**Hand-over after the site visit: remote-controlled demolition robot**

The customer is a demolition contractor who guts buildings. He wants a tracked robot that works a hydraulic breaker on an arm while the operator stands clear with a radio control. He runs his machines himself and his own fitters repair them, so wear points must be renewable with ordinary workshop tools. We expect to build 100 a year. It is a mid-priced machine: he compares purchase price, but lost days cost him more.

**Work**
- Carry tools up to 350 kg anywhere within reach, and press the breaker on with 5 kN.
- Reach at least 4.5 m from the turning centre and 4.8 m above the floor.
- Also break the floor with the tool upright, no more than 2.25 m from the turning centre.
- Turn all round without a limit.
- Set up in a corridor 2.6 m wide.

**Getting there**
- Pass openings 1250 mm wide and 2000 mm high.
- With the breaker off, fit a goods lift 3800 mm deep.
- Weigh no more than 3300 kg with the breaker.
- Drive at 2 km/h or more, and climb ramps of 1 in 4.
- Be liftable by crane.

**Connections**
- Power: 30 kW, from a 400 V, 63 A site socket to IEC 60309. No exhaust indoors.
- His breakers are of the 200 kg class and need 60 L/min. Their flange is 290 x 382 mm, with eight M16 bolts in two rows 330 mm apart, spaced 82 mm along each row.

**Conditions**
- Concrete dust, spray water, falling rubble and long shifts of breaking.
- A lost radio link must stop the machine, and the arm must stay where it is.

**Our shop**
We are steel fabricators. There is no money for casting patterns or moulds at this volume, and one gantry mill has to do all the large machining.

The designer's answer:

**What tips it over**

The worst load is the 350 kg tool at full reach over the side. I estimate the three arm sections at 135, 220 and 150 kg. On its tracks the machine would tip about a line 540 mm from the centre. The overturning moment there is about 1980 kg m, and the other 2350 kg, ballast included, give only 1270. So it needs outriggers. The controller must keep the arm folded until all four feet carry load, and the legs down until it is folded again, by position switches on slew and booms and strain sensors on the legs, because a leg cylinder at the end of its stroke holds pressure even with its foot in the air.

Four legs put the feet 940 mm out. The overturning moment falls to 1640 kg m. Without ballast only 2100 x 0.94 = 1970 would stand against it, a static margin of 1.2. So six flame-cut steel slabs, 250 kg in all, are welded between the cross members on both sides of the spine. They make it 2350 x 0.94 = 2210, or 1.35. Longer legs would help too, but they take up more of the corridor and load their cylinders more. These feet span 2180 mm.

With the arm over one corner, that foot takes about 55 % of the 29 kN that the rest weighs, and a quarter of the ballast's 2.5 kN, as that lies in the middle. Together this is 16.6 kN, and at 627 mm from the pivot 10.4 kN m. An 80 mm cylinder at 190 bar pushes 95 kN on a 110 mm lever, which gives 10.5. That is close, so load-holding valves on the cylinders lock the oil in while the machine works. The legs fold up by 99° for travel.

**Oil or electric axes**

Electric cylinders would spare me hoses, but the breaker needs 60 L/min in any case, and the first boom needs a pull of about 95 kN in a narrow slot. One hydraulic system does both. A 30 kW motor at 1470 rpm turns a 63 cm³ pump, which gives 93 L/min, or about 90 after leakage. At 190 bar that is about 29 kW in the oil and, with the pump's losses, some 32 at its shaft, so a regulator holds the pump to 28. The motor draws 57 A. It starts direct on line, so the breaker has curve D, and the site's socket needs a slow fuse or the same curve.

**Why three booms**

With the same first boom, a two-part arm that just reaches 4.5 m needs a second boom of 2250 mm. Even with the first boom right back at 130°, it sets an upright breaker 2.35 m out. That misses the close floor work. I use 780, 1800 and 930 mm. Reach is 450 + 542 + 1800 + 930 + 1257 = 4980 mm. The upright breaker comes in to 2.0 m.

Needs at full reach with 350 kg, against what the cylinders give there at 190 bar:

| Joint | Needs, kN m | Gives, kN m |
|---|---|---|
| Boom 1 | 20 | 28 (134 kN pull x 211 mm) |
| Boom 2 | 16 | 27 (95 kN x 281 mm) |
| Boom 3 | 5.3 | 23 (121 kN x 189 mm) |
| Tool tilt | 1.4 | 4.4, estimated |

Boom 1's cylinder stands behind the boom and pulls when the arm is out, so its rod side counts. To press the breaker down at full reach, boom 2 needs 5 kN x 2.88 m = 14.4 kN m. Its rod side gives 18. The tool tilts through a rocker and link, because a cylinder straight on the bracket would not turn it through 139°.

The booms are S355 boxes of laser-cut plate. Boom 2 has 12 mm sides with a 10 mm roof and belly. Between its two cylinder pins it carries about 12 kN m on 223 cm³, or 54 N/mm². At the inner of these pins it is about 14 kN m, and a 90 mm bore cuts the sides. That section, and the welds' fatigue in long breaking, still have to be worked out.

**Pivots that the owner can renew**

Pins are 42CrMo4, 50 mm in the main arm and 40 mm in linkage and legs. Where arm and legs pivot, they turn in pressed bronze bushes with thrust collars, O-rings and grease nipples; the cylinders come with bushed eyes. The largest cylinder pushes 181 kN at 190 bar. On two bushes 50 mm long that is about 38 N/mm². In the cylinder's own eyes, 60 mm wide, it is 60, so their maker has to confirm the bushes for long shifts. A flat on the pin's head lies against a welded stop, or a screwed flange holds it at the base of the leg cylinders, so wear goes into the bush. Bosses and tubes are turned from hollow bar, welded in and line-bored afterwards, since welding pulls the bores out of line.

**Slewing without end**

Hoses through the centre would limit the turn, so a seven-passage swivel with slip rings feeds tracks and legs. The arm puts 24 kN m on the slewing ring. With 24 M12 on the 605 circle, the most loaded screw takes 4 x 24 / (24 x 0.605) = 6.6 kN.

The drive gives 1.2 kN m, and 93 to 17 teeth make 6.6 of it. I rate the axis at 6 kN m, which brings about 9000 kg m² to 30°/s in 0.8 s. The gantry mill cuts the ring's seat and the drive's pilot in one set-up, so the 228 mm between the gears does not depend on the welding.

Two 25 mm cheeks cross the ring on the deck. They hold both boom 1 and its cylinder, so most of that force closes within the plate.

**Fitting the power unit round the arm**

I would like the motor lengthwise in a side bay. The bay is about 350 mm wide and the motor 390, so the motor lies across the tail, where it also serves as counterweight. The tank takes the left bay and the valves the right one. The oil cooler is rated at 15 kW for an estimated 12.5 kW of heat. It blows out through the tail, and a foam seal keeps warm air from circling back.

**Tracks and chassis**

Each sprocket gives 2 kN m at 146 mm, so both pull 27 kN. A ramp of 1 in 4 needs 7.3 kN plus about 2.9 of rolling drag. Chains, rollers, idlers and travel drives are bought. The frames are welded plate. Rollers and idlers are shimmed in, because weldments stray by a millimetre or two. A grease ram tensions each chain, and its spring lets the idler give 45 mm when rubble gets in.

The spine is a closed box 260 mm wide. Its hatches would weaken it in torsion, so welded frames 20 mm thick carry the load round the openings.

**Making 100 a year**

Plate is laser-cut, and bent where a fold saves a weld. Round parts are turned. Covers are 3 mm sheet steel held by screws, and can be beaten straight or replaced singly. A domed tail cap would need a form, and there is no money for moulds. So the tail's top is a flat sheet, welded on a sloped strip that is rolled round the two corners. The hood's round shoulder stands up to 29 mm proud of the slope, and the hoop behind it closes that step. Cylinders, pump, valves, ring and breaker are bought.

**Hoses, cables and stopping**

Hoses climb beside boom 1, loop over the elbow and run along both sides of boom 2 through guides. Couplings under a steel shield feed the breaker. The mains cable comes in over an arm on the roof, held by two clamps. Loss of the radio link opens a safety relay, which cuts the motor contactor and the valves' supply. Load-holding valves and spring brakes then hold every axis.

**Assembly and repair**

The chassis gets its swivel, legs and tracks first, then ring and deck. Motor set, electrical box and cooler follow. Boom 1 is pinned while the left bay is open, and the tank goes in after it. Then come the outer arm, hoses and covers. The two turret pins draw out to the right, but their cap bolts face the tank with only about 10 mm between, so the tank has to come out first. The boom's own pin also needs the grease pump out of its way on the right. The ring's inner screws and its teeth are reached through a deck hatch as the turret turns.

**Check against the brief**

- 350 kg tool: met on the force of the arm's cylinders. The tipping margin of 1.35 is static, so a sudden stop at full reach is to be tested. The leg cylinders need 10.4 kN m of the 10.5 they give. That is closer than my guess of 55 % on one foot, so the foot's load is to be measured with the tool out over each corner. If it is higher, the cylinders need a larger bore. The lock between arm and legs is missed: the places of its switches and leg sensors, and their wiring, have to be worked out.
- 5 kN feed: met downward, at full reach too. Upward at full reach it is missed, because the machine would tip; ceilings have to be broken closer in. How far in is still to be calculated, and the buyer is still to be asked whether that will do; if not, the machine needs longer legs and more ballast, for which the corridor and the 3300 kg leave only about 150 mm a side and 250 kg. The leg sensors must stop the push before two feet lift.
- Reach 4980 mm, height about 5400 mm, upright breaker at 2.0 m: met.
- Endless turning: missed. Ring and swivel set no limit, but the mains cable comes in on the turret and winds round the machine if it keeps turning one way. It must enter through the chassis and 63 A slip rings on the swivel. The leg sensors need more ways there too, as eight leg solenoids and their two returns take ten of the twelve; the room for both has to be worked out.
- Corridor: met. The feet stand 2180 mm wide, and swing out to about 2290 on their way down.
- Opening: met. The raised feet make it 1130 mm wide. It is about 1600 mm high over the hoses.
- Lift depth: about 3300 mm with the breaker off, met on paper. The cable arm behind and the tilt cylinder in front set it, as boom 2 folds back by only 118°.
- Mass: 3050 kg planned, 250 of it ballast in the chassis and 72 in the tail. That is under the 3300 on paper only; to be weighed.
- 2.5 km/h: met. Ramp: met on pull (7.3 + 2.9 = 10.2 kN of the 27), grip to be tested.
- 30 kW from 63 A: met, with the fuse condition above. No exhaust: met, as the motor is electric.
- Crane: four bars in the leg ends are there for the slings. Bars, legs and pins need a sum with all 30 kN on two of them, and are then to be proof-loaded.
- Breaker: met. The bracket takes the given flange, and the pump covers the 60 L/min.
- Lost radio link: met by the circuit; to be tested.
- Repair: met for pins and bushes, though those in the turret need the tank out, and the boom's foot the grease pump as well.
- Cooling in long breaking, dust, spray and rubble: to be tested. Rubble on the free breaker hoses: missed, as said below.
- Price: not costed.

Weak spots that stay open: the spine carries an estimated 160 N/mm² round its openings under combined load, and the fatigue of the welds there must be calculated before release. The raised leg guards clear the turret by only about 12 mm, and that gap has to be checked against dents. A third I don't accept either: the free breaker hoses hang where rubble can catch them, and a torn hose sprays hot oil. Burst sleeves under their wire guards are there to catch the spray. Guides must still carry the hoses along boom 3, and a run that suits the whole swing of boom and tool has to be worked out.

To the buyer: the model below doesn't have the arm lock, the stop on the upward push, the hose guides on boom 3 or the mains slip rings yet. All four hold up its release.

design.py (build123d, millimetres) builds the pieces and their assembly, and ends with product, the parts list, where each made piece names the folder of its shop programs. Part 1 of 6:

FILE: design.py
"""Tracked electro-hydraulic demolition robot, 30 kW, with a three-part arm and a breaker.

Machine axes: x forward from the slew axis, y to the left, z up from the floor.
"""
import math
from collections import namedtuple

from build123d import *


# ---------------------------------------------------------------- sizes: tracks
TRACK_Y, TRACK_WIDTH = 425, 230
CHAIN_PITCH, WHEEL_LINKS, RUN_LINKS = 90, 10, 14  # 38 shoes
CHAIN_R = CHAIN_PITCH / 2 / math.sin(math.pi / WHEEL_LINKS)
RAIL_DEPTH, RAIL_Y = 24, (22, 38)
SPROCKET_X, WHEEL_Z = -620, 252
IDLER_X = SPROCKET_X + RUN_LINKS * CHAIN_PITCH
ROLLER_D, ROLLER_XS = 80, (-360, -120, 130, 390)
ROLLER_Z = WHEEL_Z - CHAIN_R + RAIL_DEPTH + ROLLER_D / 2 + 0.1
FRAME_HALF, FRAME_T, FRAME_Z = 75, 10, (178, 335)  # track frame
FRAME_IN = FRAME_HALF - FRAME_T
SKID_XS = (-150, 330)
BULKHEAD_X, YOKE_X, YOKE_T = -10, 490, 12  # ends of the tensioner
YOKE_BOLTS = [(-22, 0), (22, 0)]
TENSION_HATCH = (75, 272, 270, 92)  # x, z, length, height
IDLER_SLOT, SLIDE_PLATE_X, SLIDE_PLATE_HALF = 25.5, (400, 690), 40  # half heights
ROLLER_GUARD, ROLLER_GUARD_T, ROLLER_GUARD_SCREWS = (-240, 235, 180, 100), 8, [(-300, 215), (-180, 215)]  # x, top, length, height
IDLER_FLANGE_R, RECOIL = 130, 45  # how far the idler gives when rubble gets into the chain
SHIM_T, YOKE_PLAY, GUIDE_LENGTH = 2, 2, 14  # room on each side of the axles and of the yoke, for what the weldments stray
DRIVE_PCD, SPROCKET_PCD, SPROCKET_T, DRIVE_SCREWS, HARD_WASHER_T = 175, 200, 20, 12, 2.5
FRAME_TAIL, DRIVE_EYE = -450, 130  # where roof and outer wall end, and the inner wall's radius round the drive
RIB_SIZE, RIB_R, RIB_END_ZS = (350, 60, 12), 110, (236, 284)  # two ribs pass the drive at this radius and end on the cross member
IDLER_RIB_R = 45  # two more pass the idler's slot

# ---------------------------------------------------------------- sizes: chassis and legs
SPINE_HALF, SPINE_T, SPINE_Z = 130, 10, (280, 450)
MEMBER_X, MEMBER_SIZE, MEMBER_WALL, MEMBER_SLOPE, MEMBER_Z = 235, 120, 8, 26, 368
SLAB_AT, INNER_SLAB, OUTER_SLAB = (139, 194), (75, 238), (50, 192)  # ballast beside the spine: its inner face and underside; thickness and height of the slabs
LEG_VALVE_X = 748  # a hatch lies over each leg valve, and a third under the swivel
SPINE_OPENING, HATCH_FRAME, HATCH_FRAME_T, HATCH_COVER, HATCH_T = (290, 160, 60), (380, 256, 30), 20, (360, 228, 16), 4  # length, width, corner radius
HATCH_SCREWS = [(x, y) for x in (-162, 0, 162) for y in (-98, 98)]
SIDE_HOLE_X, SIDE_HOLE_D, SIDE_HOLE_STEP = -450, 84, 20  # for the travel hoses, which pass it so far apart; round, as the web carries torque
LASHING_AT, LASHING_T, LASHING_HOLE, LASHING_DROP = (840, 115), 20, 36, 36
BEAM_X, BEAM_KNEE, BEAM_GAP, BEAM_T, SPLAY = 1040, 80, 49, 12, 7.5
BEAM_OUT = BEAM_GAP + BEAM_T
BEAM_HATCH_Z, BEAM_HATCH_PCD = 372, 116
LEG_LOOP_Y, LEG_LOOP_Z = 170, (345, 425)  # the leg hoses' loops in the beam
LEG_Y = 318
BEAM_MID = -(LEG_Y - BEAM_KNEE) * math.tan(math.radians(SPLAY))
# Places on a leg: outward from its pivot, and above the floor.
LEG_PIVOT, LEG_RAM_BASE, LEG_RAM_ROD, GUARD_HINGE = (0, 322), (-50, 464), (637, 162), (-200, 506)
LEG_HALF, LEG_T, LEG_TOP_T, LEG_EDGE_R, LEG_RAISE = 77, 8, 10, 6, 99
LEG_KNEE, LEG_TOE, LEG_HEEL, LEG_BELLY = (255, 433), (722, 184), (535, 68), (75, 238)
LEG_SLOT, LIFTING_BAR_D = (0, 115, 40, 100, 6), 25  # a sling's hook goes through the slot and round a bar behind it
FOOT_X, FOOT_SIZE, FOOT_T, FOOT_SOLE, FOOT_RISE = 627, (275, 195), 10, 200, 17  # its ends are turned up
GUARD_CREST, GUARD_HALF, GUARD_T, GUARD_LENGTH, GUARD_RAISE = (-95, 531), 83, 4, 392, 85
GUARD_TONGUE, GUARD_STOP_D, GUARD_STOP_ARM = 55, 16, 48  # the tongue behind the hinge meets a bar in the beam

# ---------------------------------------------------------------- sizes: slew
RING_Z, RING_H, RING_OD, RING_BALLS = 537, 56, 716, 644
RING_PCD_OUT, RING_PCD_IN, RING_BOLTS = 690, 605, 24
MODULE, RING_TEETH, PINION_TEETH, PINION_Z, PINION_H = 6, 93, 17, 540, 45
SPLINES, SPLINE_MINOR, SPLINE_MAJOR, SPLINE_WIDTH = 8, 36, 42, 7  # ISO 14, centred on the minor diameter
BACKLASH = 0.3
PINION_Y = -MODULE * (RING_TEETH - PINION_TEETH) / 2
SLEW_DRIVE_PCD, SLEW_DRIVE_ANGLES, SWIVEL_PCD, SWIVEL_ARM = 160, (-40, 0, 40, 140, 180, 220), 166, 95
SWIVEL_ARM_HALF, SWIVEL_ARM_BOLTS = 80, [(-SWIVEL_ARM, -55), (-SWIVEL_ARM, 55)]
FLANGE_D, FLANGE_T, PEDESTAL_D, PEDESTAL_T = 660, 24, 564, 12
DRIVE_PILOT, PILOT_PLAY = 120, 0.1  # ring and drive are centred by pilots, which fix the gears' distance
SWIVEL_D, SWIVEL_FLATS, SWIVEL_DEPTH, SWIVEL_PORT_Y, SWIVEL_PORT_ZS = 140, 112, 140, 26, (332, 376, 420)
SPINDLE_D, SPINDLE_FLATS, SPINDLE_TOP, SPINDLE_HOLE, COLLAR_FREE = 96, 80, 716, 112, 9
SPINDLE_PORTS, SPINDLE_PORT_STEP, SPINDLE_PORT_ZS, SPINDLE_SPOT_FACE = 8, 25, (652, 696), 45.5  # in two tiers round its back
PORT_THREAD, PORT_DEPTH, HOSE_END_LENGTH, ELBOW_REACH = 18, 12, 55, 44  # ISO 9974 M18 x 1.5
RING_HATCH_R, RING_HATCH_ANGLE, RING_HATCH_D, RING_HATCH_SCREWS = 288, -55, 60, [(0, -45), (0, 45)]
RING_NIPPLES, RACE_Z = (45, 135, 225, 315), 28

# ---------------------------------------------------------------- sizes: turret
DECK_Z, DECK_T, DECK_FRONT, SEAT_DEPTH = 590, 20, 690, 3
DECK_SEAT, FLOOR = (RING_BALLS / 2 - 2, RING_OD / 2 + PILOT_PLAY), DECK_Z + DECK_T  # the radii of the slew ring's seat
HALF, SKIN, ROOF_Z, SHOULDER_R = 540, 3, 1410, 100
CHANNEL = 175  # half the gap that the arm stands in
CHANNEL_WALL = (20, 1000)  # its lower rear corner
HOOD_X, HOOD_Z = (-550, 528), 640
NOSE = ((240, ROOF_Z), (532, 1287))  # crease and lip of the hood's sloped front
NOSE_SLOPE = math.degrees(math.atan2(NOSE[0][1] - NOSE[1][1], NOSE[1][0] - NOSE[0][0]))
WINDOW, SLOT = (-5, 1316, 450, 104), (-10, 828, 650, 100)  # x, z, length, height
HOOD_SCREWS = [(-520, 1266), (-520, 968), (-520, 660), (-380, 660), (-70, 660), (265, 660), (505, 660), (505, 926), (505, 1193)]
NOSE_SCREW_X, NOSE_SCREW_YS, HOOD_TOP_SCREWS = 515, (245, 470), [(-525, y) for y in (-325, 325)]
SIDE_FRAME_T, HOOP_T = 8, 8
HOUSING_Y, HOUSING_HALF = (HALF + CHANNEL) / 2, (HALF - CHANNEL) / 2 - SKIN
HOUSING_BROW, HOUSING_CHIN, HOUSING_FOOT = (760, 1085), (760, 675), (700, 595)
HOUSING_SCREW, HOUSING_BOLTS = (570, 641), [(645, -110), (645, 110)]
GRID, GRID_PITCH, GRID_BAR, GRID_Z = (7, 9), (46, 41), 10, 874
POCKET_X, POCKET_HALF, VISOR_X, VISOR_Z, LAMP_X = (552, 735), 100, 640, 1276, 610
LAMP_SCREWS = [(42, -22), (42, 22)]  # in front of the lamp
TAIL_X, TAIL_R, TAIL_STOP_Z = -790, 230, 1230
TAIL_CORNER = (TAIL_X + TAIL_R, HALF - TAIL_R)
VENT_Y, VENT_ZS, VENT_H = (30, 460), (810, 1020), 190
SCREEN_T, SCREEN_SLOTS, SCREEN_BARS = 2, (30, 2), (3.3, 6)  # across, and down each vent
TAIL_BOLT, TAIL_LUG_BOLT = (-697, 447), (505, 1240)
CABLE_ARM_X, CABLE_ARM_BOLTS = -440, [(x, y) for x in (-50, 50) for y in (-55, 55)]
CABLE_ARM_BACK = [(75, 72), (-25, 72), (-140, 135), (-655, 135)]  # its top line, from the bolted base on the roof
CABLE_ARM_HALF, CABLE_ARM_T, CABLE_ARM_BASE_T = 32, 4, 8
CLAMP_XS, CLAMP_BORE, CLAMP_H, CLAMP_PLATE_T, CLAMP_SCREWS = (-520, -300), 23, 36, 3, [(0, -16.5), (0, 16.5)]  # DIN 3015-1, group 3

# Inside the turret
MOTOR_X, MOTOR_FACE_Y, MOUNT_H, MOTOR_H = -400, -222, 25, 200  # IEC 200L; 90 of free air behind its fan cowl
MOTOR_Z = FLOOR + MOUNT_H + MOTOR_H
MOTOR_FEET, MOUNT_STUD = [(x, y) for x in (-159, 159) for y in (133, 438)], 16
TERMINAL_BOX, TERMINAL_BOX_HALF, TERMINAL_BOX_TOP, TERMINAL_BOX_LEAN = (130, 330), 85, 280, 45  # it leans forward, so that its cover faces the arm's channel
MOTOR_GLANDS = {"motor": (-35, 225, 1, 41, 26), "earth": (25, 225, 1, 20, 18), "thermistors": (-35, 225, -1, 20, 18)}  # across, out from the shaft, side, across flats, length
PUMP_PILOT, PUMP_SHAFT, PUMP_BOLTS = 127, 56, [(-90.5, 0), (90.5, 0)]  # SAE C, two bolts
BALLAST_X, BALLAST_SIZE, BALLAST_THREADS = -695, (166, 690, 80), (30, 24)  # depth of the threads below and above
BALLAST_BOLTS, COOLER_BOLTS = [(0, -200), (0, 200)], [(x, y) for x in (-45, 45) for y in (-320, 320)]
CORE_X, CORE_HALF, CORE_H, COOLER_PORT_Z, FAN_Z = (-70, -10), 290, 460, 400, 245
COOLER_SEAL = (20, 30)  # width, and free thickness
TANK_X, TANK_Y, TANK_SIZE, TANK_T, TANK_LID_T = 165, 355, (670, 330, 430), 4, 10  # holds 85 L
TANK_FEET = [(-270, 120), (270, 120), (270, -120), (-270, 35)]
TANK_FILTER, TANK_BREATHER, TANK_SENSOR, TANK_SUCTION = (-190, -30), (-70, 110), (200, 40), (-295, 70)
SUCTION_BORE, SUCTION_HOSE, SPIGOT_BORE, SPIGOT_LENGTH, SPIGOT_COLLAR, SPIGOT_BEAD = 38, 50, 32, 80, (50, 12), (40, 12)  # DN 38; diameter and length of collar and bead
HOSE_CLAMP_ZS, HOSE_CLAMP_WIDTH, HOSE_CLAMP_BITE = (29, 54), 20, 0.3
TANK_DRAIN, TANK_LEAK_OIL, TANK_BOSS_H = (200, 0), [(-305, 285), (-245, 330)], 20  # leak oil of the pump, and of the motors
TANK_COVER, TANK_OPENING, TANK_COVER_D, TANK_COVER_T, TANK_GASKET_T = (50, -25), 200, 260, 6, (2, 1.6)  # the gasket free and squeezed
TANK_FILTER_BOLTS, GAUGE_SCREWS = [(-63, 0), (63, 0)], [(40, 250), (40, 377)]
VALVE_AT, VALVE_SECTIONS, VALVE_PITCH = (30, -450, 1150), 9, 44
VALVE_BOLTS = [(x, y) for x in (-100, 140) for y in (-35, 25)]
STAND_X, STAND_Y, STAND_T, STAND_RIB = (-100, 200), (-376, -510), 6, 46
FILTER_AT, GREASE_PUMP_AT, SMALL_UNIT_BOLTS = (290, -445), (440, -420), [(0, -65), (0, 65)]
BOX_Z, BOX_SIZE, BOX_EAR = 1270, (760, 240, 175), 34  # electrical box: across, high, deep; its screws are in the ears, outside the seal
EAR_X = (BOX_SIZE[0] + BOX_EAR) / 2
BOX_BOLTS = [(x, y) for x in (-EAR_X, EAR_X) for y in (-50, 50)]
BOX_LID_SCREWS = [(x, y) for x in (-EAR_X, EAR_X) for y in (-95, 95)]
GASKET_WIDTH, GASKET_FREE, GASKET_SQUEEZED = 10, 5, 3.5
LID_Z = BOX_SIZE[2] + SKIN + GASKET_SQUEEZED
POST_D, POST_H = 16, 12
GEAR_PLATE, GEAR_PLATE_T, GEAR_PLATE_SCREWS = (720, 192), 4, [(x, y) for x in (-345, 345) for y in (-82, 82)]
GEAR_Z = SKIN + POST_H + GEAR_PLATE_T
# Switchgear on the gear plate: place across, width, height, depth
Gear = namedtuple("Gear", "at w h depth poles")
MAIN_BREAKER, CONTACTOR, BRANCH_BREAKER = Gear(310, 90, 100, 75, 4), Gear(220, 75, 150, 120, 3), Gear(148, 54, 85, 70, 3)
PHASE_RELAY, POWER_SUPPLY, SAFETY_RELAY = Gear(96, 36, 90, 70, 3), Gear(39, 64, 125, 115, 4), Gear(-23, 45, 100, 100, 4)
RECEIVER, CONTROLLER = Gear(-83, 60, 120, 45, 3), Gear(-170, 100, 150, 45, 4)
BOARD_AT, BOARD_SIZE, BOARD_T, STANDOFF_H = -292, (130, 100), 1.6, 10
MAINS_HOLE, AERIAL_HOLE, GLAND_WAY, AERIAL_WAY = (0, 57), (125, 142), 56, 28  # in the box's top: across, depth; and the holes in the roof above them
STOP_DEPTH, LAMP_LEAD_Z, LAMP_HOLE_D, PLUG_DEPTH = 45, 1205, 14, 10.3
BOARD_PLUGS = {"supply": (-40, 1), "coil": (-18, 1), "phase relay": (0, 1), "controller": (30, 1),
               "valves": (-47, -1), "lamps": (-33, -1), "fan": (-11, -1), "grease pump": (11, -1), "stop": (33, -1)}  # x, edge
BOARD_HOLES = [(x, y) for x in (-59, 59) for y in (-44, 44)]

# ---------------------------------------------------------------- sizes: arm
BOOM_1_FOOT, RAM_1_BASE = (450, 755), (100, 735)  # on the turret
BOOM_1, BOOM_2, BOOM_3 = 780, 1800, 930
RAM_1_ROD, RAM_2_BASE = (917, 119), (-148, -190)  # on boom 1
RAM_2_ROD, RAM_3_BASE = (316, -100), (896, -128)  # on boom 2
RAM_3_ROD, RAM_4_BASE, ROCKER_PIVOT = (193, -202), (-27, 172), (805, 0)  # on boom 3
ROCKER, RAM_4_ROD, LINK, BRACKET_PIN = 320, (238, 54), 195, (46, 250)
ROCKER_TIE, ROCKER_TIE_D = (155, 30), 30
LINK_HALF, LINK_FLARE, LINK_DEPTH = 52, 14, 20
BOOM_1_ANGLE, BOOM_2_ANGLE, BOOM_3_ANGLE, TOOL_ANGLE = 122, 20, -60, -54.5  # above the horizontal
BOOM_1_RANGE, BOOM_2_RANGE, BOOM_3_RANGE, TOOL_RANGE = (-76, 8), (-16, 69), (-18, 83), (-102, 37)
# Side plates: inner and outer face, from the middle of the arm
CHEEK_Y, LUG_Y, BOOM_1_Y, BOOM_2_Y = (122, 147), (68, 83), (52, 67), (88, 100)
BOOM_3_ROOT_Y, BOOM_3_Y, JOGGLE_X, LINKAGE_Y = (73, 83), (50, 60), (270, 350), (85, 105)
BOSS_PROUD, EYE_HALF, SIDE_PLAY = 14, 30, 1
CHEEK_SEAT = CHEEK_Y[0] - 10  # leaves a land for the weld
CHEEK_TOE = [(-100, FLOOR + 58, 150), (-205, FLOOR + 15, 150), (-290, FLOOR + 13, 5)]  # runs out under the motor
CHEEK_WINDOW = (298, 690, 100, 90, 20)  # for the arm's hoses
BIG_PIN, SMALL_PIN, PIN_PLAY, PIN_HEAD, PIN_THREAD = 50, 40, 0.2, 8, 30
HEAD_FLAT, PIN_STOP, STOP_PLAY = 1, (10, 30), 0.5  # the flat lies so far outside the shank
FLAG_D, FLAG_T, FLAG_PCD, SUNK_HEAD = 76, 4, 58, 13.5  # flange of the leg cylinder's base pin
NIPPLE_POCKET = (20, 5)  # shelters the grease nipples near the tool
BIG_BOSS, SMALL_BOSS, LEG_BOSS, BOSS_PLAY = 90, 75, 64, 0.4
BUSH_WALL, BUSH_PRESS, BUSH_COLLAR, DUST_SEAL = 5, 0.09, 3, 5  # the collar takes the side thrust and carries an O-ring
BOOM_2_TOP, BOOM_2_ROOF, BOOM_2_BELLY, BOOM_2_BOX, WEB_T = 64, 56, -42, (175, 1600), 10
SHIELD_X, SHIELD_HALF, DEFLECTOR_X, HOSE_GUIDE_X, COUPLING_X = (1230, 1530), 170, 560, 470, 1300
BOOM_1_GUIDE_X = 400
COUPLING_AT = (128, 5)  # out from the middle of boom 2, and above its axis
BRACKET_X, BRACKET_T, FLANGE_Z, FLANGE_HALF = 108, 20, (-62, 320), 145
FLANGE_BOLTS, WEDGE_T = [(y, z) for y in (-123, -41, 41, 123) for z in (-36, 294)], 3.4
BREAKER_X, BREAKER_Z, BREAKER_FLANGE_T, BREAKER_LENGTH = BRACKET_X + BRACKET_T, 152, 25, 717
CHISEL_D, CHISEL_TOP, CHISEL_LENGTH, CHISEL_PLAY, PISTON_STROKE = 65, 490, 630, 30, 70
FOLLOW_THROUGH, PISTON_NOSE = 10, (52, 40)  # how far the piston follows the struck tool
RETAINER_X, RETAINER_Y, RETAINER_SIZE, LOCK_PIN_Z = 547, 32, (40, 22), -58
PORT_AT = (105, 124, -42)  # the breaker's oil ports

# Cylinders: bore, rod, barrel, pin to pin when closed, stroke, lengths of piston and gland, pin, half the eye's width, side of the ports, directions of the two eyes' grease nipples
Ram = namedtuple("Ram", "bore rod barrel closed stroke piston gland pin half ports nipples")
RAM_1 = Ram(110, 56, 127, 723, 460, 55, 95, BIG_PIN, EYE_HALF, 1, (-100, 45))
RAM_2 = Ram(80, 45, 95, 690, 453, 52, 72, BIG_PIN, EYE_HALF, 1, (-135, -80))
RAM_3 = Ram(90, 50, 108, 675, 437, 54, 74, BIG_PIN, EYE_HALF, 1, (-135, -45))
RAM_4 = Ram(70, 40, 85, 637, 404, 46, 64, BIG_PIN, EYE_HALF, -1, (180, 70))
LEG_RAM = Ram(80, 45, 95, 523, 230, 50, 60, SMALL_PIN, BEAM_GAP - SIDE_PLAY, -1, (90, 5))  # the ends of its stroke are the leg's stops
RAM_3_GUARD, RAM_3_GUARD_SCREWS = (70, 640), [(110, -14), (520, -14)]
RAM_4_GUARD_SCREWS, ROD_GUARD_SCREWS = [(150, -32), (370, -32)], [(-56, 20), (-136, -36)]
RAM_4_GUARD_END, ROD_GUARD_LENGTH, ROD_GUARD_ARM = 552, 550, 10  # they overlap by 60 at full stroke

# ---------------------------------------------------------------- sketches and features
SIDE, END, PLAN = Plane.XZ, Plane.YZ, Plane.XY  # SIDE faces the machine's right
UP, DOWN, FORE, AFT, LEFT, RIGHT = (0, 0, 1), (0, 0, -1), (1, 0, 0), (-1, 0, 0), (0, 1, 0), (0, -1, 0)
CUT, FAR = Mode.SUBTRACT, 2500
CLEAR = {4: 4.5, 6: 6.6, 8: 9, 10: 11, 12: 13.5, 16: 17.5}
PITCH = {4: 0.7, 6: 1, 8: 1.25, 10: 1.5, 12: 1.75, 16: 2, 18: 1.5, 22: 1.5, 24: 1.5, 40: 1.5}
Eye = namedtuple("Eye", "x y r")  # an outline wraps round this circle; a negative radius is a hollow


def polar(r, degrees, about=(0, 0)):
    return about[0] + r * math.cos(math.radians(degrees)), about[1] + r * math.sin(math.radians(degrees))


def heading(a, b):
    return math.degrees(math.atan2(b[1] - a[1], b[0] - a[0]))


def circle_of(pcd, count, start=0, about=(0, 0)):
    return [polar(pcd / 2, start + 360 * k / count, about) for k in range(count)]


def thick(faces):
    return faces[1] - faces[0]


def on_line(a, b, x):
    return x, a[1] + (b[1] - a[1]) * (x - a[0]) / (b[0] - a[0])


def trace(nodes, closed=True):
    """Lines and arcs through corners (x, y), rounded corners (x, y, radius) and eyes, anticlockwise."""
    reach = [n.r if isinstance(n, Eye) else 0 for n in nodes]
    ways = []
    for k, a in enumerate(nodes):
        j = (k + 1) % len(nodes)
        ways.append(heading(a, nodes[j]) - math.degrees(math.asin((reach[j] - reach[k]) / math.dist(a[:2], nodes[j][:2]))))
    turns = []
    for k, node in enumerate(nodes):
        enter, leave = ways[k - 1], ways[k]
        if isinstance(node, Eye):
            sweep = (leave - enter) % 360 if node.r > 0 else -((enter - leave) % 360)
            turns.append([polar(node.r, enter - 90 + sweep * f, node) for f in (0, 0.5, 1)])
        elif len(node) == 3:
            sweep = (leave - enter + 180) % 360 - 180
            r = math.copysign(node[2], sweep)
            centre = polar(r, enter + 90, polar(-r * math.tan(math.radians(sweep / 2)), enter, node))
            turns.append([polar(r, enter - 90 + sweep * f, centre) for f in (0, 0.5, 1)])
        else:
            turns.append([tuple(node)])
    edges = []
    for k, turn in enumerate(turns):
        if len(turn) == 3:
            edges.append(Edge.make_three_point_arc(*turn))
        onward = turns[(k + 1) % len(turns)][0]
        if (closed or k < len(turns) - 1) and math.dist(turn[-1], onward) > 1e-4:
            edges.append(Edge.make_line(turn[-1], onward))
    return edges


def contour(*nodes):
    return Face(Wire(trace(nodes)))


def oblong(x, y, length, height, r=0):
    corners = [(x + sx * length / 2, y + sy * height / 2) for sx, sy in ((-1, -1), (1, -1), (1, 1), (-1, 1))]
    return contour(*[(*c, r) if r else c for c in corners])


def mirrored(*half):
    """An outline that is the same on both sides of the x axis, from its half with y > 0."""
    return contour(*half, *[(n[0], -n[1], *n[2:]) for n in reversed(half)])


def beside(points, offset):
    """The polyline that lies so far to the left of another."""
    ways = [heading(a, b) for a, b in zip(points, points[1:])]
    moved = []
    for point, enter, leave in zip(points, [ways[0], *ways], [*ways, ways[-1]]):
        half = ((leave - enter + 180) % 360 - 180) / 2
        moved.append(polar(offset / math.cos(math.radians(half)), enter + half + 90, point))
    return moved


def radiused(points, left, right):
    """A polyline with one radius in its left turns and another in its right turns."""
    inner = [(*b, left if (heading(b, c) - heading(a, b)) % 360 < 180 else right) for a, b, c in zip(points, points[1:], points[2:])]
    return [points[0], *inner, points[-1]]


def strip(points, t, r):
    """Section of bent sheet that lies to the left of a polyline; r is the inner bend radius."""
    return contour(*radiused(points, r + t, r), *radiused(beside(points, t), r, r + t)[::-1])


def prism(face, start, end, plane=PLAN):
    return Solid.extrude(plane.offset(start).from_local_coords(face), plane.z_dir * (end - start))


def pad(face, start, end, plane=PLAN, mode=Mode.ADD):
    extrude(plane.offset(start).from_local_coords(face), amount=end - start, dir=plane.z_dir, mode=mode)


def plate(face, t, plane=PLAN):
    pad(face, -t / 2, t / 2, plane)


def window(face, plane=PLAN):
    pad(face, -FAR, FAR, plane, CUT)


def block(x, y, z, mode=Mode.ADD):
    with Locations((sum(x) / 2, sum(y) / 2, sum(z) / 2)):
        Box(x[1] - x[0], y[1] - y[0], z[1] - z[0], mode=mode)


def disc(d, start, end, plane=PLAN, at=((0, 0),), mode=Mode.ADD):
    with Locations(plane.offset((start + end) / 2)), Locations(*at):
        Cylinder(d / 2, end - start, mode=mode)


def drill(d, at=((0, 0),), plane=PLAN, start=-FAR, end=FAR):
    disc(d, start, end, plane, at, CUT)


def hexagon(flats, start, end, plane=PLAN, at=(0, 0), mode=Mode.ADD):
    pad(contour(*circle_of(flats / math.cos(math.pi / 6), 6, about=at)), start, end, plane, mode)


def spin(profile, plane=PLAN, mode=Mode.ADD):
    """Revolves a profile of (radius, height) about the plane's normal."""
    revolve(plane.from_local_coords(SIDE.from_local_coords(contour(*profile))), Axis(plane.origin, plane.z_dir), mode=mode)


def blind_thread(d, depth, plane):
    """A tapped hole below the plane: the thread, the tap drill's run-on and its point."""
    core, drilled = (d - PITCH[d]) / 2, depth + 4 * PITCH[d]
    spin([(0, -drilled - 0.6 * core), (core, -drilled), (core, -depth), (d / 2, -depth), (d / 2, 0), (0, 0)], plane, CUT)


def nipple(plane):
    """What stands out of a cone grease nipple."""
    spin([(0, 0), (2.4, 0), (2.4, 7), (3.25, 9), (2, 11.5), (0, 11.5)], plane)
    hexagon(11, 0, 4, plane)


def folded(points, t, r, start, end, plane, keep=None, cuts=()):
    """Bent sheet to the left of a polyline, trimmed on that face, with its cut edges square to the sheet."""
    faces = []
    for edge in trace(radiused(points, r + t, r), closed=False):
        face = Face.extrude(plane.offset(start).from_local_coords(edge), plane.z_dir * (end - start))
        face = face.intersect(keep) if keep else face
        for piece in face.faces() if face else []:
            faces += piece.cut(*cuts).faces() if cuts else [piece]
            if edge.geom_type == GeomType.LINE:
                flat, left = faces[-1], plane.z_dir.cross(plane.from_local_coords(edge).tangent_at(0.5))
    skin = Shell(faces)
    flat = min(skin.faces(), key=lambda f: (f.center() - flat.center()).length)
    add(Solid.thicken(skin, math.copysign(t, flat.normal_at().dot(left))))


def sleeve(outside, bore, start, end, lead=1):
    """A turned ring with lead-in chamfers."""
    a, b = bore / 2, outside / 2
    spin([(a + lead, start), (b - lead, start), (b, start + lead), (b, end - lead), (b - lead, end), (a + lead, end), (a, end - lead), (a, start + lead)])


HOBBED_ROOT = [(0, 0.35), (0.13, 0.68), (0.34, 0.88), (0.64, 0.97), (1, 1)]  # shares of the way up to the base circle, and of the gap there


def gear_outline(teeth, root, tip, thicker=0.0, phase=0.0):
    """Involute teeth of 20 degrees, one of them on the x axis."""
    pitch = MODULE * teeth / 2
    base = pitch * math.cos(math.radians(20))
    involute = lambda r: math.sqrt((r / base) ** 2 - 1) - math.acos(base / r)
    half = lambda r: math.degrees((math.pi * MODULE / 2 + thicker) / (2 * pitch) + involute(pitch) - involute(max(r, base)))
    low = max(root, base)
    radii = [low + (tip - low) * f for f in ((0, 0.1, 0.25, 0.5, 0.75, 1) if low > root else (0, 0.5, 1))]
    edges = []
    for k in range(teeth):
        mid, onward = phase + 360 * k / teeth, phase + 360 * (k + 1) / teeth
        up, down = [polar(r, mid - half(r)) for r in radii], [polar(r, mid + half(r)) for r in reversed(radii)]
        edges += [Edge.make_spline([Vector(p) for p in flank]) if low > root else Edge.make_three_point_arc(*flank) for flank in (up, down)]
        gap, middle = 180 / teeth - half(low), (mid + onward) / 2
        rounded = [[polar(root + (low - root) * rise, middle + side * gap * out) for rise, out in HOBBED_ROOT] for side in (-1, 1)] if low > root else []
        floor = [side[0] for side in rounded] or [down[-1], polar(root, middle + gap)]
        edges += [Edge.make_line(up[-1], down[0]), Edge.make_line(*floor), *[Edge.make_spline([Vector(p) for p in side]) for side in rounded]]
    return Face(Wire(edges))


# ---------------------------------------------------------------- chassis
def beam_wing(side):
    """Where a leg's own axes lie on its cross-beam."""
    return Pos(0, side * LEG_Y, 0) * Rot(0, 0, side * (90 - SPLAY))


def beam_line(offset, reach):
    """A cross-beam in plan: a line so far inboard of its middle, out to `reach` from the leg pivots."""
    tip = polar(reach, 90 - SPLAY, (0, LEG_Y))
    return beside([(tip[0], -tip[1]), (BEAM_MID, -BEAM_KNEE), (BEAM_MID, BEAM_KNEE), tip], offset)


def spine_end(y):
    knee, tip = beam_line(BEAM_OUT, 0)[2:]
    return BEAM_X + on_line(knee[::-1], tip[::-1], max(y, knee[1]))[1]


def spine_plan(*waist):
    half, knee = SPINE_HALF + 8, beam_line(BEAM_OUT, 0)[2][1]
    front = [(spine_end(knee), knee), (spine_end(half), half), *waist]
    return mirrored(*front, *[(-n[0], *n[1:]) for n in reversed(front)])


def leg_valve_screws(x):
    return [(x - 45, 0), (x + 45, 0)]


def make_spine_top():
    with BuildPart() as part:
        plate(spine_plan((440, SPINE_HALF + 8, 40), (290, 300, 40)), SPINE_T)
        drill(SWIVEL_D + 1)  # for the swivel
        drill(10, circle_of(SWIVEL_PCD, 4, 45))
        drill(16, circle_of(PEDESTAL_D - 70, 2, 90))  # drain the pedestal
        for x in (-LEG_VALVE_X, LEG_VALVE_X):
            window(oblong(x, 0, *SPINE_OPENING))
    return part.part


def make_spine_bottom():
    with BuildPart() as part:
        plate(spine_plan(), SPINE_T)
        window(oblong(0, 0, *SPINE_OPENING))  # all hose ends of the swivel lie straight above it
        drill(CLEAR[10], leg_valve_screws(-LEG_VALVE_X) + leg_valve_screws(LEG_VALVE_X))
    return part.part


def make_spine_side():
    with BuildPart() as part:
        plate(oblong(0, 0, 2 * spine_end(SPINE_HALF - SPINE_T), SPINE_Z[1] - SPINE_Z[0] - 2 * SPINE_T), SPINE_T, SIDE)
        drill(SIDE_HOLE_D, [(SIDE_HOLE_X, 0)], SIDE)
    return part.part


def make_hatch_frame():
    """Welded round its rim and in the opening; it carries the spine's torque past the hatch, whose cover bears no load."""
    with BuildPart() as part:
        pad(oblong(0, 0, *HATCH_FRAME), 0, HATCH_FRAME_T)
        window(oblong(0, 0, *SPINE_OPENING))
        drill(8, HATCH_SCREWS)
    return part.part


def make_spine_hatch():
    with BuildPart() as part:
        pad(oblong(0, 0, *HATCH_COVER), 0, HATCH_T)
        drill(CLEAR[8], HATCH_SCREWS)
    return part.part


def make_lashing_eye():
    """Hangs under a web of the spine and takes a 20 kN lashing chain."""
    with BuildPart() as part:
        plate(contour((60, 0), (-60, 0), (-60, -10), Eye(0, -LASHING_DROP, LASHING_HOLE / 2 + 18), (60, -10)), LASHING_T, SIDE)
        drill(LASHING_HOLE, [(0, -LASHING_DROP)], SIDE)
    return part.part


def member_length():
    return (TRACK_Y - FRAME_HALF - SPINE_HALF) / math.cos(math.radians(MEMBER_SLOPE))


def make_cross_member():
    wall, lean = MEMBER_WALL, MEMBER_SIZE * math.tan(math.radians(MEMBER_SLOPE))
    with BuildPart() as part:
        pad(oblong(0, 0, MEMBER_SIZE, MEMBER_SIZE, 2 * wall), -lean, member_length() + lean, END)
        window(oblong(0, 0, MEMBER_SIZE - 2 * wall, MEMBER_SIZE - 2 * wall, wall), END)
        ends = [(lean, -MEMBER_SIZE), (member_length() + lean, -MEMBER_SIZE), (member_length() - lean, MEMBER_SIZE), (-lean, MEMBER_SIZE)]
        pad(contour(*ends), -FAR, FAR, SIDE, Mode.INTERSECT)
    return part.part


def ballast_slab(t, height):
    """Fits between two cross members."""
    with BuildPart() as part:
        plate(oblong(0, height / 2, 2 * MEMBER_X - MEMBER_SIZE, height), t, SIDE)
    return part.part


def make_inner_slab():
    return ballast_slab(*INNER_SLAB)


def make_outer_slab():
    # Lower than the others, as the chain sags over it
    return ballast_slab(*OUTER_SLAB)


def beam_plate(offset, tapped=False):
    """One wall of a cross-beam, with the eyes for leg, cylinder and guard on each wing."""
    top, root = SPINE_Z[1] + 8, -LEG_Y - 20
    wing = contour((root, SPINE_Z[0]), (-140, SPINE_Z[0], 60), Eye(*LEG_PIVOT, 55), Eye(*LEG_RAM_BASE, 45), (-172, 500, 8), Eye(*GUARD_HINGE, 18), (-228, top), (root, top))
    planes = [Plane(beam_wing(side) * SIDE.location) for side in (-1, 1)]
    keep = prism(wing, -100, 100, planes[0]) + prism(wing, -100, 100, planes[1])
    folded(beam_line(offset, 80), BEAM_T, 40, 200, 560, PLAN, keep)
    for plane in planes:
        drill(SMALL_BOSS + BOSS_PLAY, [LEG_PIVOT], plane, -100, 100)
        drill(SMALL_PIN, [LEG_RAM_BASE], plane, -100, 100)
        drill(12.5, [GUARD_HINGE], plane, -100, 100)
        if tapped:
            drill(6, circle_of(FLAG_PCD, 4, 45, LEG_RAM_BASE), plane, -100, 100)


def make_beam_face():
    with BuildPart() as part:
        beam_plate(-BEAM_OUT, tapped=True)
        drill(70, [(0, BEAM_HATCH_Z)], END)  # reaches the leg hoses
        drill(8, circle_of(BEAM_HATCH_PCD, 4, 45, (0, BEAM_HATCH_Z)), END)
    return part.part


def make_beam_back():
    with BuildPart() as part:
        beam_plate(BEAM_GAP)
        window(oblong(0, BEAM_HATCH_Z, 90, 90, 20), END)  # for the leg hoses
    return part.part


def make_beam_top():
    with BuildPart() as part:
        plate(oblong(0, 0, 2 * BEAM_GAP, 2 * BEAM_KNEE - 14), SPINE_T)
    return part.part


def make_beam_bottom():
    with BuildPart() as part:
        plate(contour(*radiused(beam_line(-BEAM_GAP, -130), 40, 40), *radiused(beam_line(BEAM_GAP, -130), 40, 40 + BEAM_T)[::-1]), SPINE_T)
    return part.part


def make_beam_hatch():
    with BuildPart() as part:
        disc(140, 0, 4)
        drill(CLEAR[8], circle_of(BEAM_HATCH_PCD, 4, 45))
    return part.part


PEDESTAL_H = RING_Z - FLANGE_T - SPINE_Z[1]


def make_pedestal():
    with BuildPart() as part:
        disc(PEDESTAL_D, 0, PEDESTAL_H)
        drill(PEDESTAL_D - 2 * PEDESTAL_T)
    return part.part


def make_pedestal_gusset():
    with BuildPart() as part:
        plate(contour((0, 0), (75, 0), (75, 12), (40, PEDESTAL_H), (0, PEDESTAL_H)), SPINE_T, SIDE)
    return part.part


INNER_RING_BOLTS, OUTER_RING_BOLTS = (circle_of(pcd, RING_BOLTS, 180 / RING_BOLTS) for pcd in (RING_PCD_IN, RING_PCD_OUT))
FLANGE_CLAMPS = circle_of(RING_PCD_IN, 6, 30)


def make_ring_flange():
    with BuildPart() as part:
        disc(FLANGE_D, -FLANGE_T, 0)
        drill(PEDESTAL_D - 3 * PEDESTAL_T)
        drill(12, INNER_RING_BOLTS)
        drill(CLEAR[8], FLANGE_CLAMPS)  # hold it down while the seat is faced
    return part.part


# ---------------------------------------------------------------- track frames and running gear
DRIVE_BOLTS, HUB_SCREWS = (circle_of(pcd, DRIVE_SCREWS, 180 / DRIVE_SCREWS) for pcd in (DRIVE_PCD, SPROCKET_PCD))


def frame_side(*tail):
    """Side wall of a track frame: lobes for the rollers, and the slot that the idler slides in."""
    low, high = FRAME_Z
    lobes = [node for x in ROLLER_XS for node in ((x - 65, low, 20), Eye(x, ROLLER_Z, 28), (x + 65, low, 20))]
    tip, slot = IDLER_X + 75, IDLER_SLOT
    nose = [(tip - 30, low, 30), (tip, WHEEL_Z - slot, 5), Eye(IDLER_X - RECOIL, WHEEL_Z, -slot), (tip, WHEEL_Z + slot, 5), (tip - 30, high, 30)]
    plate(contour(*lobes, *nose, *tail), FRAME_T, SIDE)
    drill(CLEAR[16], [(x, ROLLER_Z) for x in ROLLER_XS], SIDE)


def tension_hatch_screws():
    x, z, length, _ = TENSION_HATCH
    return [(x - length / 2 + 18, z), (x + length / 2 - 18, z)]


def make_frame_outer_wall():
    with BuildPart() as part:
        frame_side((FRAME_TAIL, FRAME_Z[1]), (FRAME_TAIL, FRAME_Z[0], 10))
        window(oblong(*TENSION_HATCH[:2], 170, 60, 20), SIDE)  # reaches the tensioner's grease valve
        drill(8, tension_hatch_screws(), SIDE)
        drill(10, ROLLER_GUARD_SCREWS, SIDE)
    return part.part


def make_slide_plate():
    """Stiffens the outer wall along the idler's slot, and shelters the bolt in it."""
    (rear, front), half = SLIDE_PLATE_X, SLIDE_PLATE_HALF
    with BuildPart() as part:
        plate(contour((rear, -half, 10), (front, -half, 5), (front, -IDLER_SLOT - 1), Eye(IDLER_X - RECOIL, 0, -IDLER_SLOT - 1), (front, IDLER_SLOT + 1), (front, half, 5), (rear, half, 10)), FRAME_T, SIDE)
    return part.part


def make_roller_guard():
    """Keeps rubble out from between the rear rollers."""
    x, top, length, height = ROLLER_GUARD
    half = [(length / 2, top, 10), (length / 2, top - height + 35, 20), (length / 2 - 35, top - height, 20)]
    with BuildPart() as part:
        plate(contour(*[(x - n[0], *n[1:]) for n in half], *[(x + n[0], *n[1:]) for n in reversed(half)]), ROLLER_GUARD_T, SIDE)
        drill(CLEAR[10], ROLLER_GUARD_SCREWS, SIDE)
    return part.part


def make_frame_inner_wall():
    centre = (SPROCKET_X, WHEEL_Z)
    with BuildPart() as part:
        frame_side((FRAME_TAIL - 6, FRAME_Z[1], 20), Eye(*centre, DRIVE_EYE), (FRAME_TAIL, FRAME_Z[0], 20))
        drill(140.6, [centre], SIDE)  # pilot of the travel drive
        drill(CLEAR[12], shifted(DRIVE_BOLTS, centre), SIDE)
    return part.part


def make_drive_rib():
    """Stands on the inner wall and carries the chain's pull from the travel drive, or the side thrust from the idler, to a cross member; drawn from that end."""
    length, height, t = RIB_SIZE
    with BuildPart() as part:
        plate(contour((0, 0), (length, 0), (length, 12), (length - 80, height, 30), (0, height)), t)
    return part.part


def rib_place(side, z, wheel_x, r):
    end, centre = (math.copysign(MEMBER_X + MEMBER_SIZE / 2, wheel_x), z), (wheel_x, WHEEL_Z)
    spread = math.copysign(math.degrees(math.asin(r / math.dist(end, centre))), (z - WHEEL_Z) * wheel_x)
    way = heading(end, centre) + spread
    gap = RIB_SIZE[2] / 2 * abs(math.tan(math.radians(way)))  # the end is square, and opens toward the weld
    return Pos(0, -side * FRAME_HALF, 0) * pitched(polar(gap, way, end), way) * Rot(90 + 90 * side, 0, 0)


def make_frame_roof():
    """Ends 10 short of the idler's flange at full recoil."""
    front = IDLER_X - RECOIL - round(math.sqrt(IDLER_FLANGE_R**2 - (FRAME_Z[1] - WHEEL_Z) ** 2)) - 10
    with BuildPart() as part:
        block((FRAME_TAIL, front), (5 - FRAME_HALF, FRAME_HALF - 5), (0, LEG_T))
    return part.part


def make_frame_bulkhead():
    with BuildPart() as part:
        pad(oblong(0, 20, 2 * FRAME_IN, 2 * (FRAME_Z[1] - WHEEL_Z - 20)), -YOKE_T, 0, END)
        drill(CLEAR[16], plane=END)
    return part.part


def make_track_skid():
    height = WHEEL_Z + CHAIN_R - RAIL_DEPTH - FRAME_Z[1] - LEG_T - 0.3
    with BuildPart() as part:
        plate(strip([(-110, 0), (-50, height - 8), (50, height - 8), (110, 0)], 8, 12), 90, SIDE)
    return part.part


def make_tension_hatch():
    with BuildPart() as part:
        plate(oblong(*TENSION_HATCH, 8), SKIN, SIDE)
        drill(CLEAR[8], tension_hatch_screws(), SIDE)
    return part.part


IDLER_HALF = FRAME_IN - YOKE_PLAY - YOKE_T
ROLLER_AXLE_HALF, IDLER_AXLE_HALF = FRAME_IN - SHIM_T, IDLER_HALF - SHIM_T


def make_yoke_cheek():
    with BuildPart() as part:
        plate(contour((YOKE_X - IDLER_X, -36), Eye(0, 0, 36), (YOKE_X - IDLER_X, 36)), YOKE_T, SIDE)
        drill(CLEAR[16], plane=SIDE)
    return part.part


def make_yoke_bridge():
    with BuildPart() as part:
        pad(oblong(0, 0, 2 * IDLER_HALF, 72), 0, YOKE_T, END)
        drill(CLEAR[12], YOKE_BOLTS, END)
    return part.part


def make_idler_guide():
    with BuildPart() as part:
        sleeve(50, CLEAR[16], 0, GUIDE_LENGTH)
    return part.part


def make_axle_shim():
    """Picked to fill the gap between an axle's end and its wall."""
    with BuildPart() as part:
        disc(35, 0, SHIM_T)
        drill(17)
    return part.part


def make_sprocket():
    teeth, seat, tip = 2 * WHEEL_LINKS, 11.15, CHAIN_R + 6
    nodes = []
    for k in range(teeth):
        gap = 360 * k / teeth
        nodes += [polar(tip, gap - 6.5), Eye(*polar(CHAIN_R, gap), -seat), polar(tip, gap + 6.5)]
    with BuildPart() as part:
        plate(contour(*nodes), SPROCKET_T)
        drill(170.6)  # pilot of the hub
        drill(CLEAR[12], HUB_SCREWS)
    return part.part


def make_track():
    run, half = RUN_LINKS * CHAIN_PITCH, WHEEL_LINKS // 2
    pins = [(k * CHAIN_PITCH, -CHAIN_R) for k in range(RUN_LINKS)] + [polar(CHAIN_R, -90 + 180 * k / half, (run, 0)) for k in range(half)]
    pins += [(run - x, -z) for x, z in pins]
    loop = [pins[-1], *pins, pins[0]]
    corners = [k for k, (a, b, c) in enumerate(zip(loop, loop[1:], loop[2:])) if abs(heading(a, b) - heading(b, c)) % 360 > 1]
    outside, inside = beside(loop, -16.5)[1:-1], beside(loop, RAIL_DEPTH)[1:-1]
    rail = contour(*[outside[k] for k in corners]) - contour(*[inside[k] for k in corners])
    shoe = contour((-43, -16), (-43, -22), (-33, -22), (-30, -34), (-22, -34), (-19, -22), (13, -22), (16, -34), (24, -34), (27, -22), (43, -22), (43, -16))
    with BuildPart() as part:
        for side in (-1, 1):
            pad(rail.face(), *sorted(side * y for y in RAIL_Y), SIDE)
        disc(22, -RAIL_Y[1] - 3, RAIL_Y[1] + 3, SIDE, pins)
        shoes = [Pos((a[0] + b[0]) / 2, (a[1] + b[1]) / 2) * Rot(0, 0, heading(a, b)) * shoe for a, b in zip(loop[1:], loop[2:])]
        add([prism(s, -TRACK_WIDTH / 2, TRACK_WIDTH / 2, SIDE) for s in shoes])
    return part.part


def wheel_axle(half):
    spin([(0, -half), (17, -half), (18, 1 - half), (18, half - 1), (17, half), (0, half)])
    disc(44, -22, 22)
    for side in (-1, 1):
        drill(16, start=min(side * half, side * (half - 32)), end=max(side * half, side * (half - 32)))


def wheel_shell(*rim):
    spin([*[(r, -z) for r, z in reversed(rim)], *rim, (18.05, rim[-1][1]), (18.05, 22.1), (22.1, 22.1), (22.1, -22.1), (18.05, -22.1), (18.05, -rim[-1][1])])


def make_roller_axle():
    with BuildPart() as part:
        wheel_axle(ROLLER_AXLE_HALF)
    return part.part


def make_roller():
    with BuildPart() as part:
        wheel_shell((ROLLER_D / 2, 43), (48, 46), (48, 54), (30, 58))
    return part.part


def make_idler_axle():
    with BuildPart() as part:
        wheel_axle(IDLER_AXLE_HALF)
    return part.part


def make_idler():
    tread = CHAIN_PITCH / 2 / math.tan(math.pi / WHEEL_LINKS) - RAIL_DEPTH - 0.1
    with BuildPart() as part:
        wheel_shell((IDLER_FLANGE_R, 15), (tread, 20), (tread, 40), (98, 40), (90, 14), (46, 14), (38, 45))
    return part.part


def make_tensioner():
    length = YOKE_X - BULKHEAD_X
    with BuildPart() as part:
        spin([(0, 0), (34, 0), (34, 170), (39, 170), (39, 182), (18, 182), (18, length - 30), (36, length - 30), (36, length), (0, length)], END)
        for k in range(10):  # coils of the recoil spring
            spin([(17, 188 + 28 * k), (39, 188 + 28 * k, 9), (39, 208 + 28 * k, 9), (17, 208 + 28 * k)], END)
        for side in (-1, 1):
            hexagon(17, *sorted((side * 30, side * 50)), SIDE, (85, 10))  # grease valves
        drill(16, plane=END, start=0, end=32)
        drill(12, YOKE_BOLTS, END, length - 24, length)
    return part.part


DRIVE_SEAT = FRAME_IN - SPROCKET_T / 2  # from the frame's wall to the sprocket

def make_travel_drive():
    with BuildPart() as part:
        spin([(0, -125), (62, -125, 8), (62, -60), (70, -50), (70, 0), (100, 0), (100, 18), (60, 18), (60, 70), (66, 70), (66, 100), (0, 100)])
        block((-45, 50), (-42, 42), (-165, -120))  # counterbalance valve with the ports
        drill(12, DRIVE_BOLTS, start=0, end=18)
    return part.part


def make_travel_hub():
    with BuildPart() as part:
        spin([(60.05, 20), (84, 20), (84, DRIVE_SEAT - 18), (112, DRIVE_SEAT - 18), (112, DRIVE_SEAT), (85, DRIVE_SEAT), (85, 140, 6), (74, 140), (72, 146), (0, 146),
              (0, 100.1), (66.1, 100.1), (66.1, 69.9), (60.05, 69.9)])
        drill(12, HUB_SCREWS, start=DRIVE_SEAT - 18, end=DRIVE_SEAT)
        for spot in ((0, 0), (45, 0)):
            hexagon(12, 140, 146, at=spot, mode=CUT)  # oil plugs
    return part.part


def make_leg_valve():
    with BuildPart() as part:
        block((-70, 70), (-45, 45), (0, 100))
        disc(40, 100, 138, at=[(x, y) for x in (-35, 35) for y in (-22, 22)])  # solenoids
        drill(10, leg_valve_screws(0), start=0, end=22)
    return part.part


# ---------------------------------------------------------------- legs
LEG_IN = LEG_HALF - LEG_T
LEG_SLOPE = heading(LEG_KNEE, LEG_TOE)
LEG_UNDER_TOP = beside([LEG_KNEE, LEG_TOE], -LEG_TOP_T)
LEG_END = LEG_UNDER_TOP[1][0] + 4
GUARD_SLOPE = heading(GUARD_CREST, LEG_KNEE) + math.degrees(math.asin(GUARD_T / math.dist(GUARD_CREST, LEG_KNEE)))
GUARD_CAP_Z = GUARD_HINGE[1] + 20


def make_leg_side():
    outline = [Eye(*LEG_PIVOT, 58), (*on_line(LEG_BELLY, LEG_HEEL, LEG_HEEL[0]), 6), (LEG_HEEL[0], FOOT_T), (LEG_END, FOOT_T),
               on_line(*LEG_UNDER_TOP, LEG_END), LEG_UNDER_TOP[0], (40, 420, 30)]
    with BuildPart() as part:
        plate(contour(*outline), LEG_T, SIDE)
        drill(LEG_BOSS + BOSS_PLAY, [LEG_PIVOT, LEG_RAM_ROD], SIDE)
    return part.part


def make_leg_top():
    with BuildPart() as part:
        block((0, math.dist(LEG_KNEE, LEG_TOE)), (-LEG_HALF, LEG_HALF), (-LEG_TOP_T, 0))
        fillet(part.edges().filter_by(Axis.X).group_by(Axis.Z)[-1], LEG_EDGE_R)
    return part.part


def make_leg_belly():
    with BuildPart() as part:
        plate(strip([LEG_BELLY, (LEG_HEEL[0] + 5, LEG_HEEL[1] + 4), (LEG_HEEL[0] + 5, FOOT_T)], 6, 8), 2 * LEG_IN, SIDE)
    return part.part


def make_leg_end():
    top = on_line(*LEG_UNDER_TOP, LEG_END)[1]
    with BuildPart() as part:
        pad(oblong(0, (top + FOOT_T) / 2, 2 * LEG_IN, top - FOOT_T), -LEG_T, 0, END)
        window(oblong(*LEG_SLOT), END)  # it also reaches the grease nipple of the rod's eye
    return part.part


def make_lifting_bar():
    # With the legs folded up, the machine hangs from these four on a chain sling
    with BuildPart() as part:
        disc(LIFTING_BAR_D, -LEG_IN, LEG_IN)
    return part.part


def make_foot():
    tip, heel = FOOT_SIZE[0] / 2 + 10, FOOT_SOLE / 2
    rise = FOOT_RISE * (tip - heel) / (FOOT_SIZE[0] / 2 - heel)
    with BuildPart() as part:
        folded([(-tip, rise), (-heel, 0), (heel, 0), (tip, rise)], FOOT_T, 15, -FOOT_SIZE[1], FOOT_SIZE[1], SIDE, prism(oblong(0, 0, *FOOT_SIZE, 12), -100, 100))
    return part.part


def make_leg_guard():
    """Drawn along its back, from the crest."""
    local = lambda *p: polar(math.dist(GUARD_CREST, p), heading(GUARD_CREST, p) - GUARD_SLOPE)
    skirt = contour((0, 5), (0, -14), local(-112, GUARD_CAP_Z - 9), local(-112, GUARD_CAP_Z), local(-178, GUARD_CAP_Z), (*local(-178, 456), 10),
                    (*local(0, 374), 60), (GUARD_LENGTH - 55, -72, 10), (GUARD_LENGTH, -12), (GUARD_LENGTH, 5))
    with BuildPart() as part:
        folded([(GUARD_HALF, -200), (GUARD_HALF, 0), (-GUARD_HALF, 0), (-GUARD_HALF, -200)], GUARD_T, GUARD_T, -150, GUARD_LENGTH + 10, END, prism(skirt, -100, 100, SIDE))
    return part.part


def make_guard_cap():
    with BuildPart() as part:
        pad(mirrored((-98, GUARD_HALF), (-178, GUARD_HALF), (-190, 46), (GUARD_HINGE[0] - 20, 46), (GUARD_HINGE[0] - GUARD_TONGUE, 30, 8)), GUARD_CAP_Z, GUARD_CAP_Z + 5)
    return part.part


def make_guard_knuckle():
    with BuildPart() as part:
        sleeve(40, 12.5, -BEAM_GAP + SIDE_PLAY, BEAM_GAP - SIDE_PLAY)
    return part.part


def make_guard_stop():
    """Keeps the raised guard short of its tipping point, so that it falls back with the leg."""
    with BuildPart() as part:
        disc(GUARD_STOP_D, -BEAM_GAP, BEAM_GAP)
    return part.part


# ---------------------------------------------------------------- slew ring, drive and swivel
def make_ring_inner():
    height, race = RING_H - 10, RING_BALLS / 2
    pitch = MODULE * RING_TEETH / 2
    with BuildPart() as part:
        spin([(260, 0), (race - 0.1, 0), (race - 0.1, 21), (race + 7, RACE_Z), (race - 0.1, 35), (race - 0.1, height), (260, height)])
        window(gear_outline(RING_TEETH, pitch - 0.75 * MODULE, pitch + 1.25 * MODULE, BACKLASH, -90))
        drill(CLEAR[12], INNER_RING_BOLTS)
        drill(20, INNER_RING_BOLTS, start=height - 13)
    return part.part


def make_ring_outer():
    race = RING_BALLS / 2
    with BuildPart() as part:
        spin([(race, 10), (RING_OD / 2 - 2, 10), (RING_OD / 2, 12), (RING_OD / 2, RING_H - 0.5), (RING_OD / 2 - 0.5, RING_H), (race, RING_H), (race, 35), (race + 7.1, RACE_Z), (race, 21)])
        drill(CLEAR[12], OUTER_RING_BOLTS)
        for angle in RING_NIPPLES:
            nipple(Plane((*polar(RING_OD / 2 - 0.2, angle), RACE_Z), z_dir=(*polar(1, angle), 0)))
    return part.part


def spline_keys(major=SPLINE_MAJOR, width=SPLINE_WIDTH):
    """The corners of the keys, which rise from within the minor diameter."""
    root = SPLINE_MINOR / 2 - 1
    corners = [(root, -width / 2), (major / 2, -width / 2), (major / 2, width / 2), (root, width / 2)]
    return [polar(math.hypot(*c), heading((0, 0), c) + 360 * k / SPLINES) for k in range(SPLINES) for c in corners]


def make_slew_pinion():
    pitch = MODULE * PINION_TEETH / 2
    with BuildPart() as part:
        pad(gear_outline(PINION_TEETH, pitch - 1.25 * MODULE, pitch + MODULE, -BACKLASH), 0, PINION_H)
        drill(SPLINE_MINOR)
        window(contour(*spline_keys()))
    return part.part


SLEW_DRIVE_BOLTS = [polar(SLEW_DRIVE_PCD / 2, angle) for angle in SLEW_DRIVE_ANGLES]


def make_slew_drive():
    pilot = (DRIVE_PILOT - PILOT_PLAY) / 2
    with BuildPart() as part:
        spin([(25.05, -22), (pilot - 1, -22), (pilot, -21), (pilot, 0), (92, 0), (92, 16), (62, 16), (62, 150), (52, 156), (52, 270, 8), (0, 270), (0, 70.1), (30.1, 70.1), (30.1, 39.9), (25.05, 39.9)])
        block((-FAR, FAR), (-66, 66), (-FAR, FAR), Mode.INTERSECT)  # flats on the flange
        block((-26, 26), (-72, -30), (180, 250))  # crossover relief valve with the ports
        drill(CLEAR[12], SLEW_DRIVE_BOLTS, end=16)
    return part.part


SLEW_SHAFT_END = PINION_Z + 1 - FLOOR


def make_slew_shaft():
    end, shoulder, r = SLEW_SHAFT_END, SLEW_SHAFT_END + PINION_H - 1, SPLINE_MINOR / 2 - 0.02
    with BuildPart() as part:
        spin([(0, end), (r - 1, end), (r, end + 1), (r, shoulder), (25, shoulder), (25, 40), (30, 40), (30, 70), (0, 70)])
        pad(contour(*spline_keys(SPLINE_MAJOR - 0.8, SPLINE_WIDTH - 0.06)), end + 1, shoulder)
        drill(16, start=end, end=end + 34)
    return part.part


def swivel_port(end, side, row):
    """On the body's front (1) or rear (-1) flat, with z out of the port."""
    return Plane((end * SWIVEL_FLATS / 2, side * SWIVEL_PORT_Y, SWIVEL_PORT_ZS[row] - SPINE_Z[1]), x_dir=LEFT, z_dir=(end, 0, 0))


def spindle_port(k):
    """Counted from the left, with z out of the port and x up."""
    angle = 180 + SPINDLE_PORT_STEP * (k - (SPINDLE_PORTS - 1) / 2)
    return Plane((*polar(SPINDLE_SPOT_FACE, angle), SPINDLE_PORT_ZS[k % 2] - SPINE_Z[1]), x_dir=UP, z_dir=(*polar(1, angle), 0))


# Behind, for each travel motor: both work lines and its leak oil. In front: the feeds of the front leg valve, and above them those of the rear one.
SWIVEL_ROWS = [[swivel_port(end, side, row) for end in ends for side in (-1, 1)] for row, ends in enumerate(((-1, 1), (-1,), (-1, 1)))]
SPINDLE_PORT_PLANES = [spindle_port(k) for tier in (0, 1) for k in range(tier, SPINDLE_PORTS, 2)]


def make_swivel():
    r, flange = SWIVEL_D / 2, SWIVEL_PCD / 2 + 12
    with BuildPart() as part:
        spin([(0, -SWIVEL_DEPTH), (r - 1, -SWIVEL_DEPTH), (r, 1 - SWIVEL_DEPTH), (r, 0), (flange, 0), (flange, 14), (56, 14), (56, 110), (35.05, 110), (35.05, -60), (40.1, -60), (40.1, -90.1), (0, -90.1)])
        for end in (-1, 1):
            block(sorted((end * SWIVEL_FLATS / 2, end * SWIVEL_D)), (-r, r), (-SWIVEL_DEPTH, -SPINE_T), CUT)
        for port in sum(SWIVEL_ROWS, []):
            drill(PORT_THREAD, plane=port, start=-PORT_DEPTH - 2, end=0)
        drill(CLEAR[10], circle_of(SWIVEL_PCD, 4, 45))
    return part.part
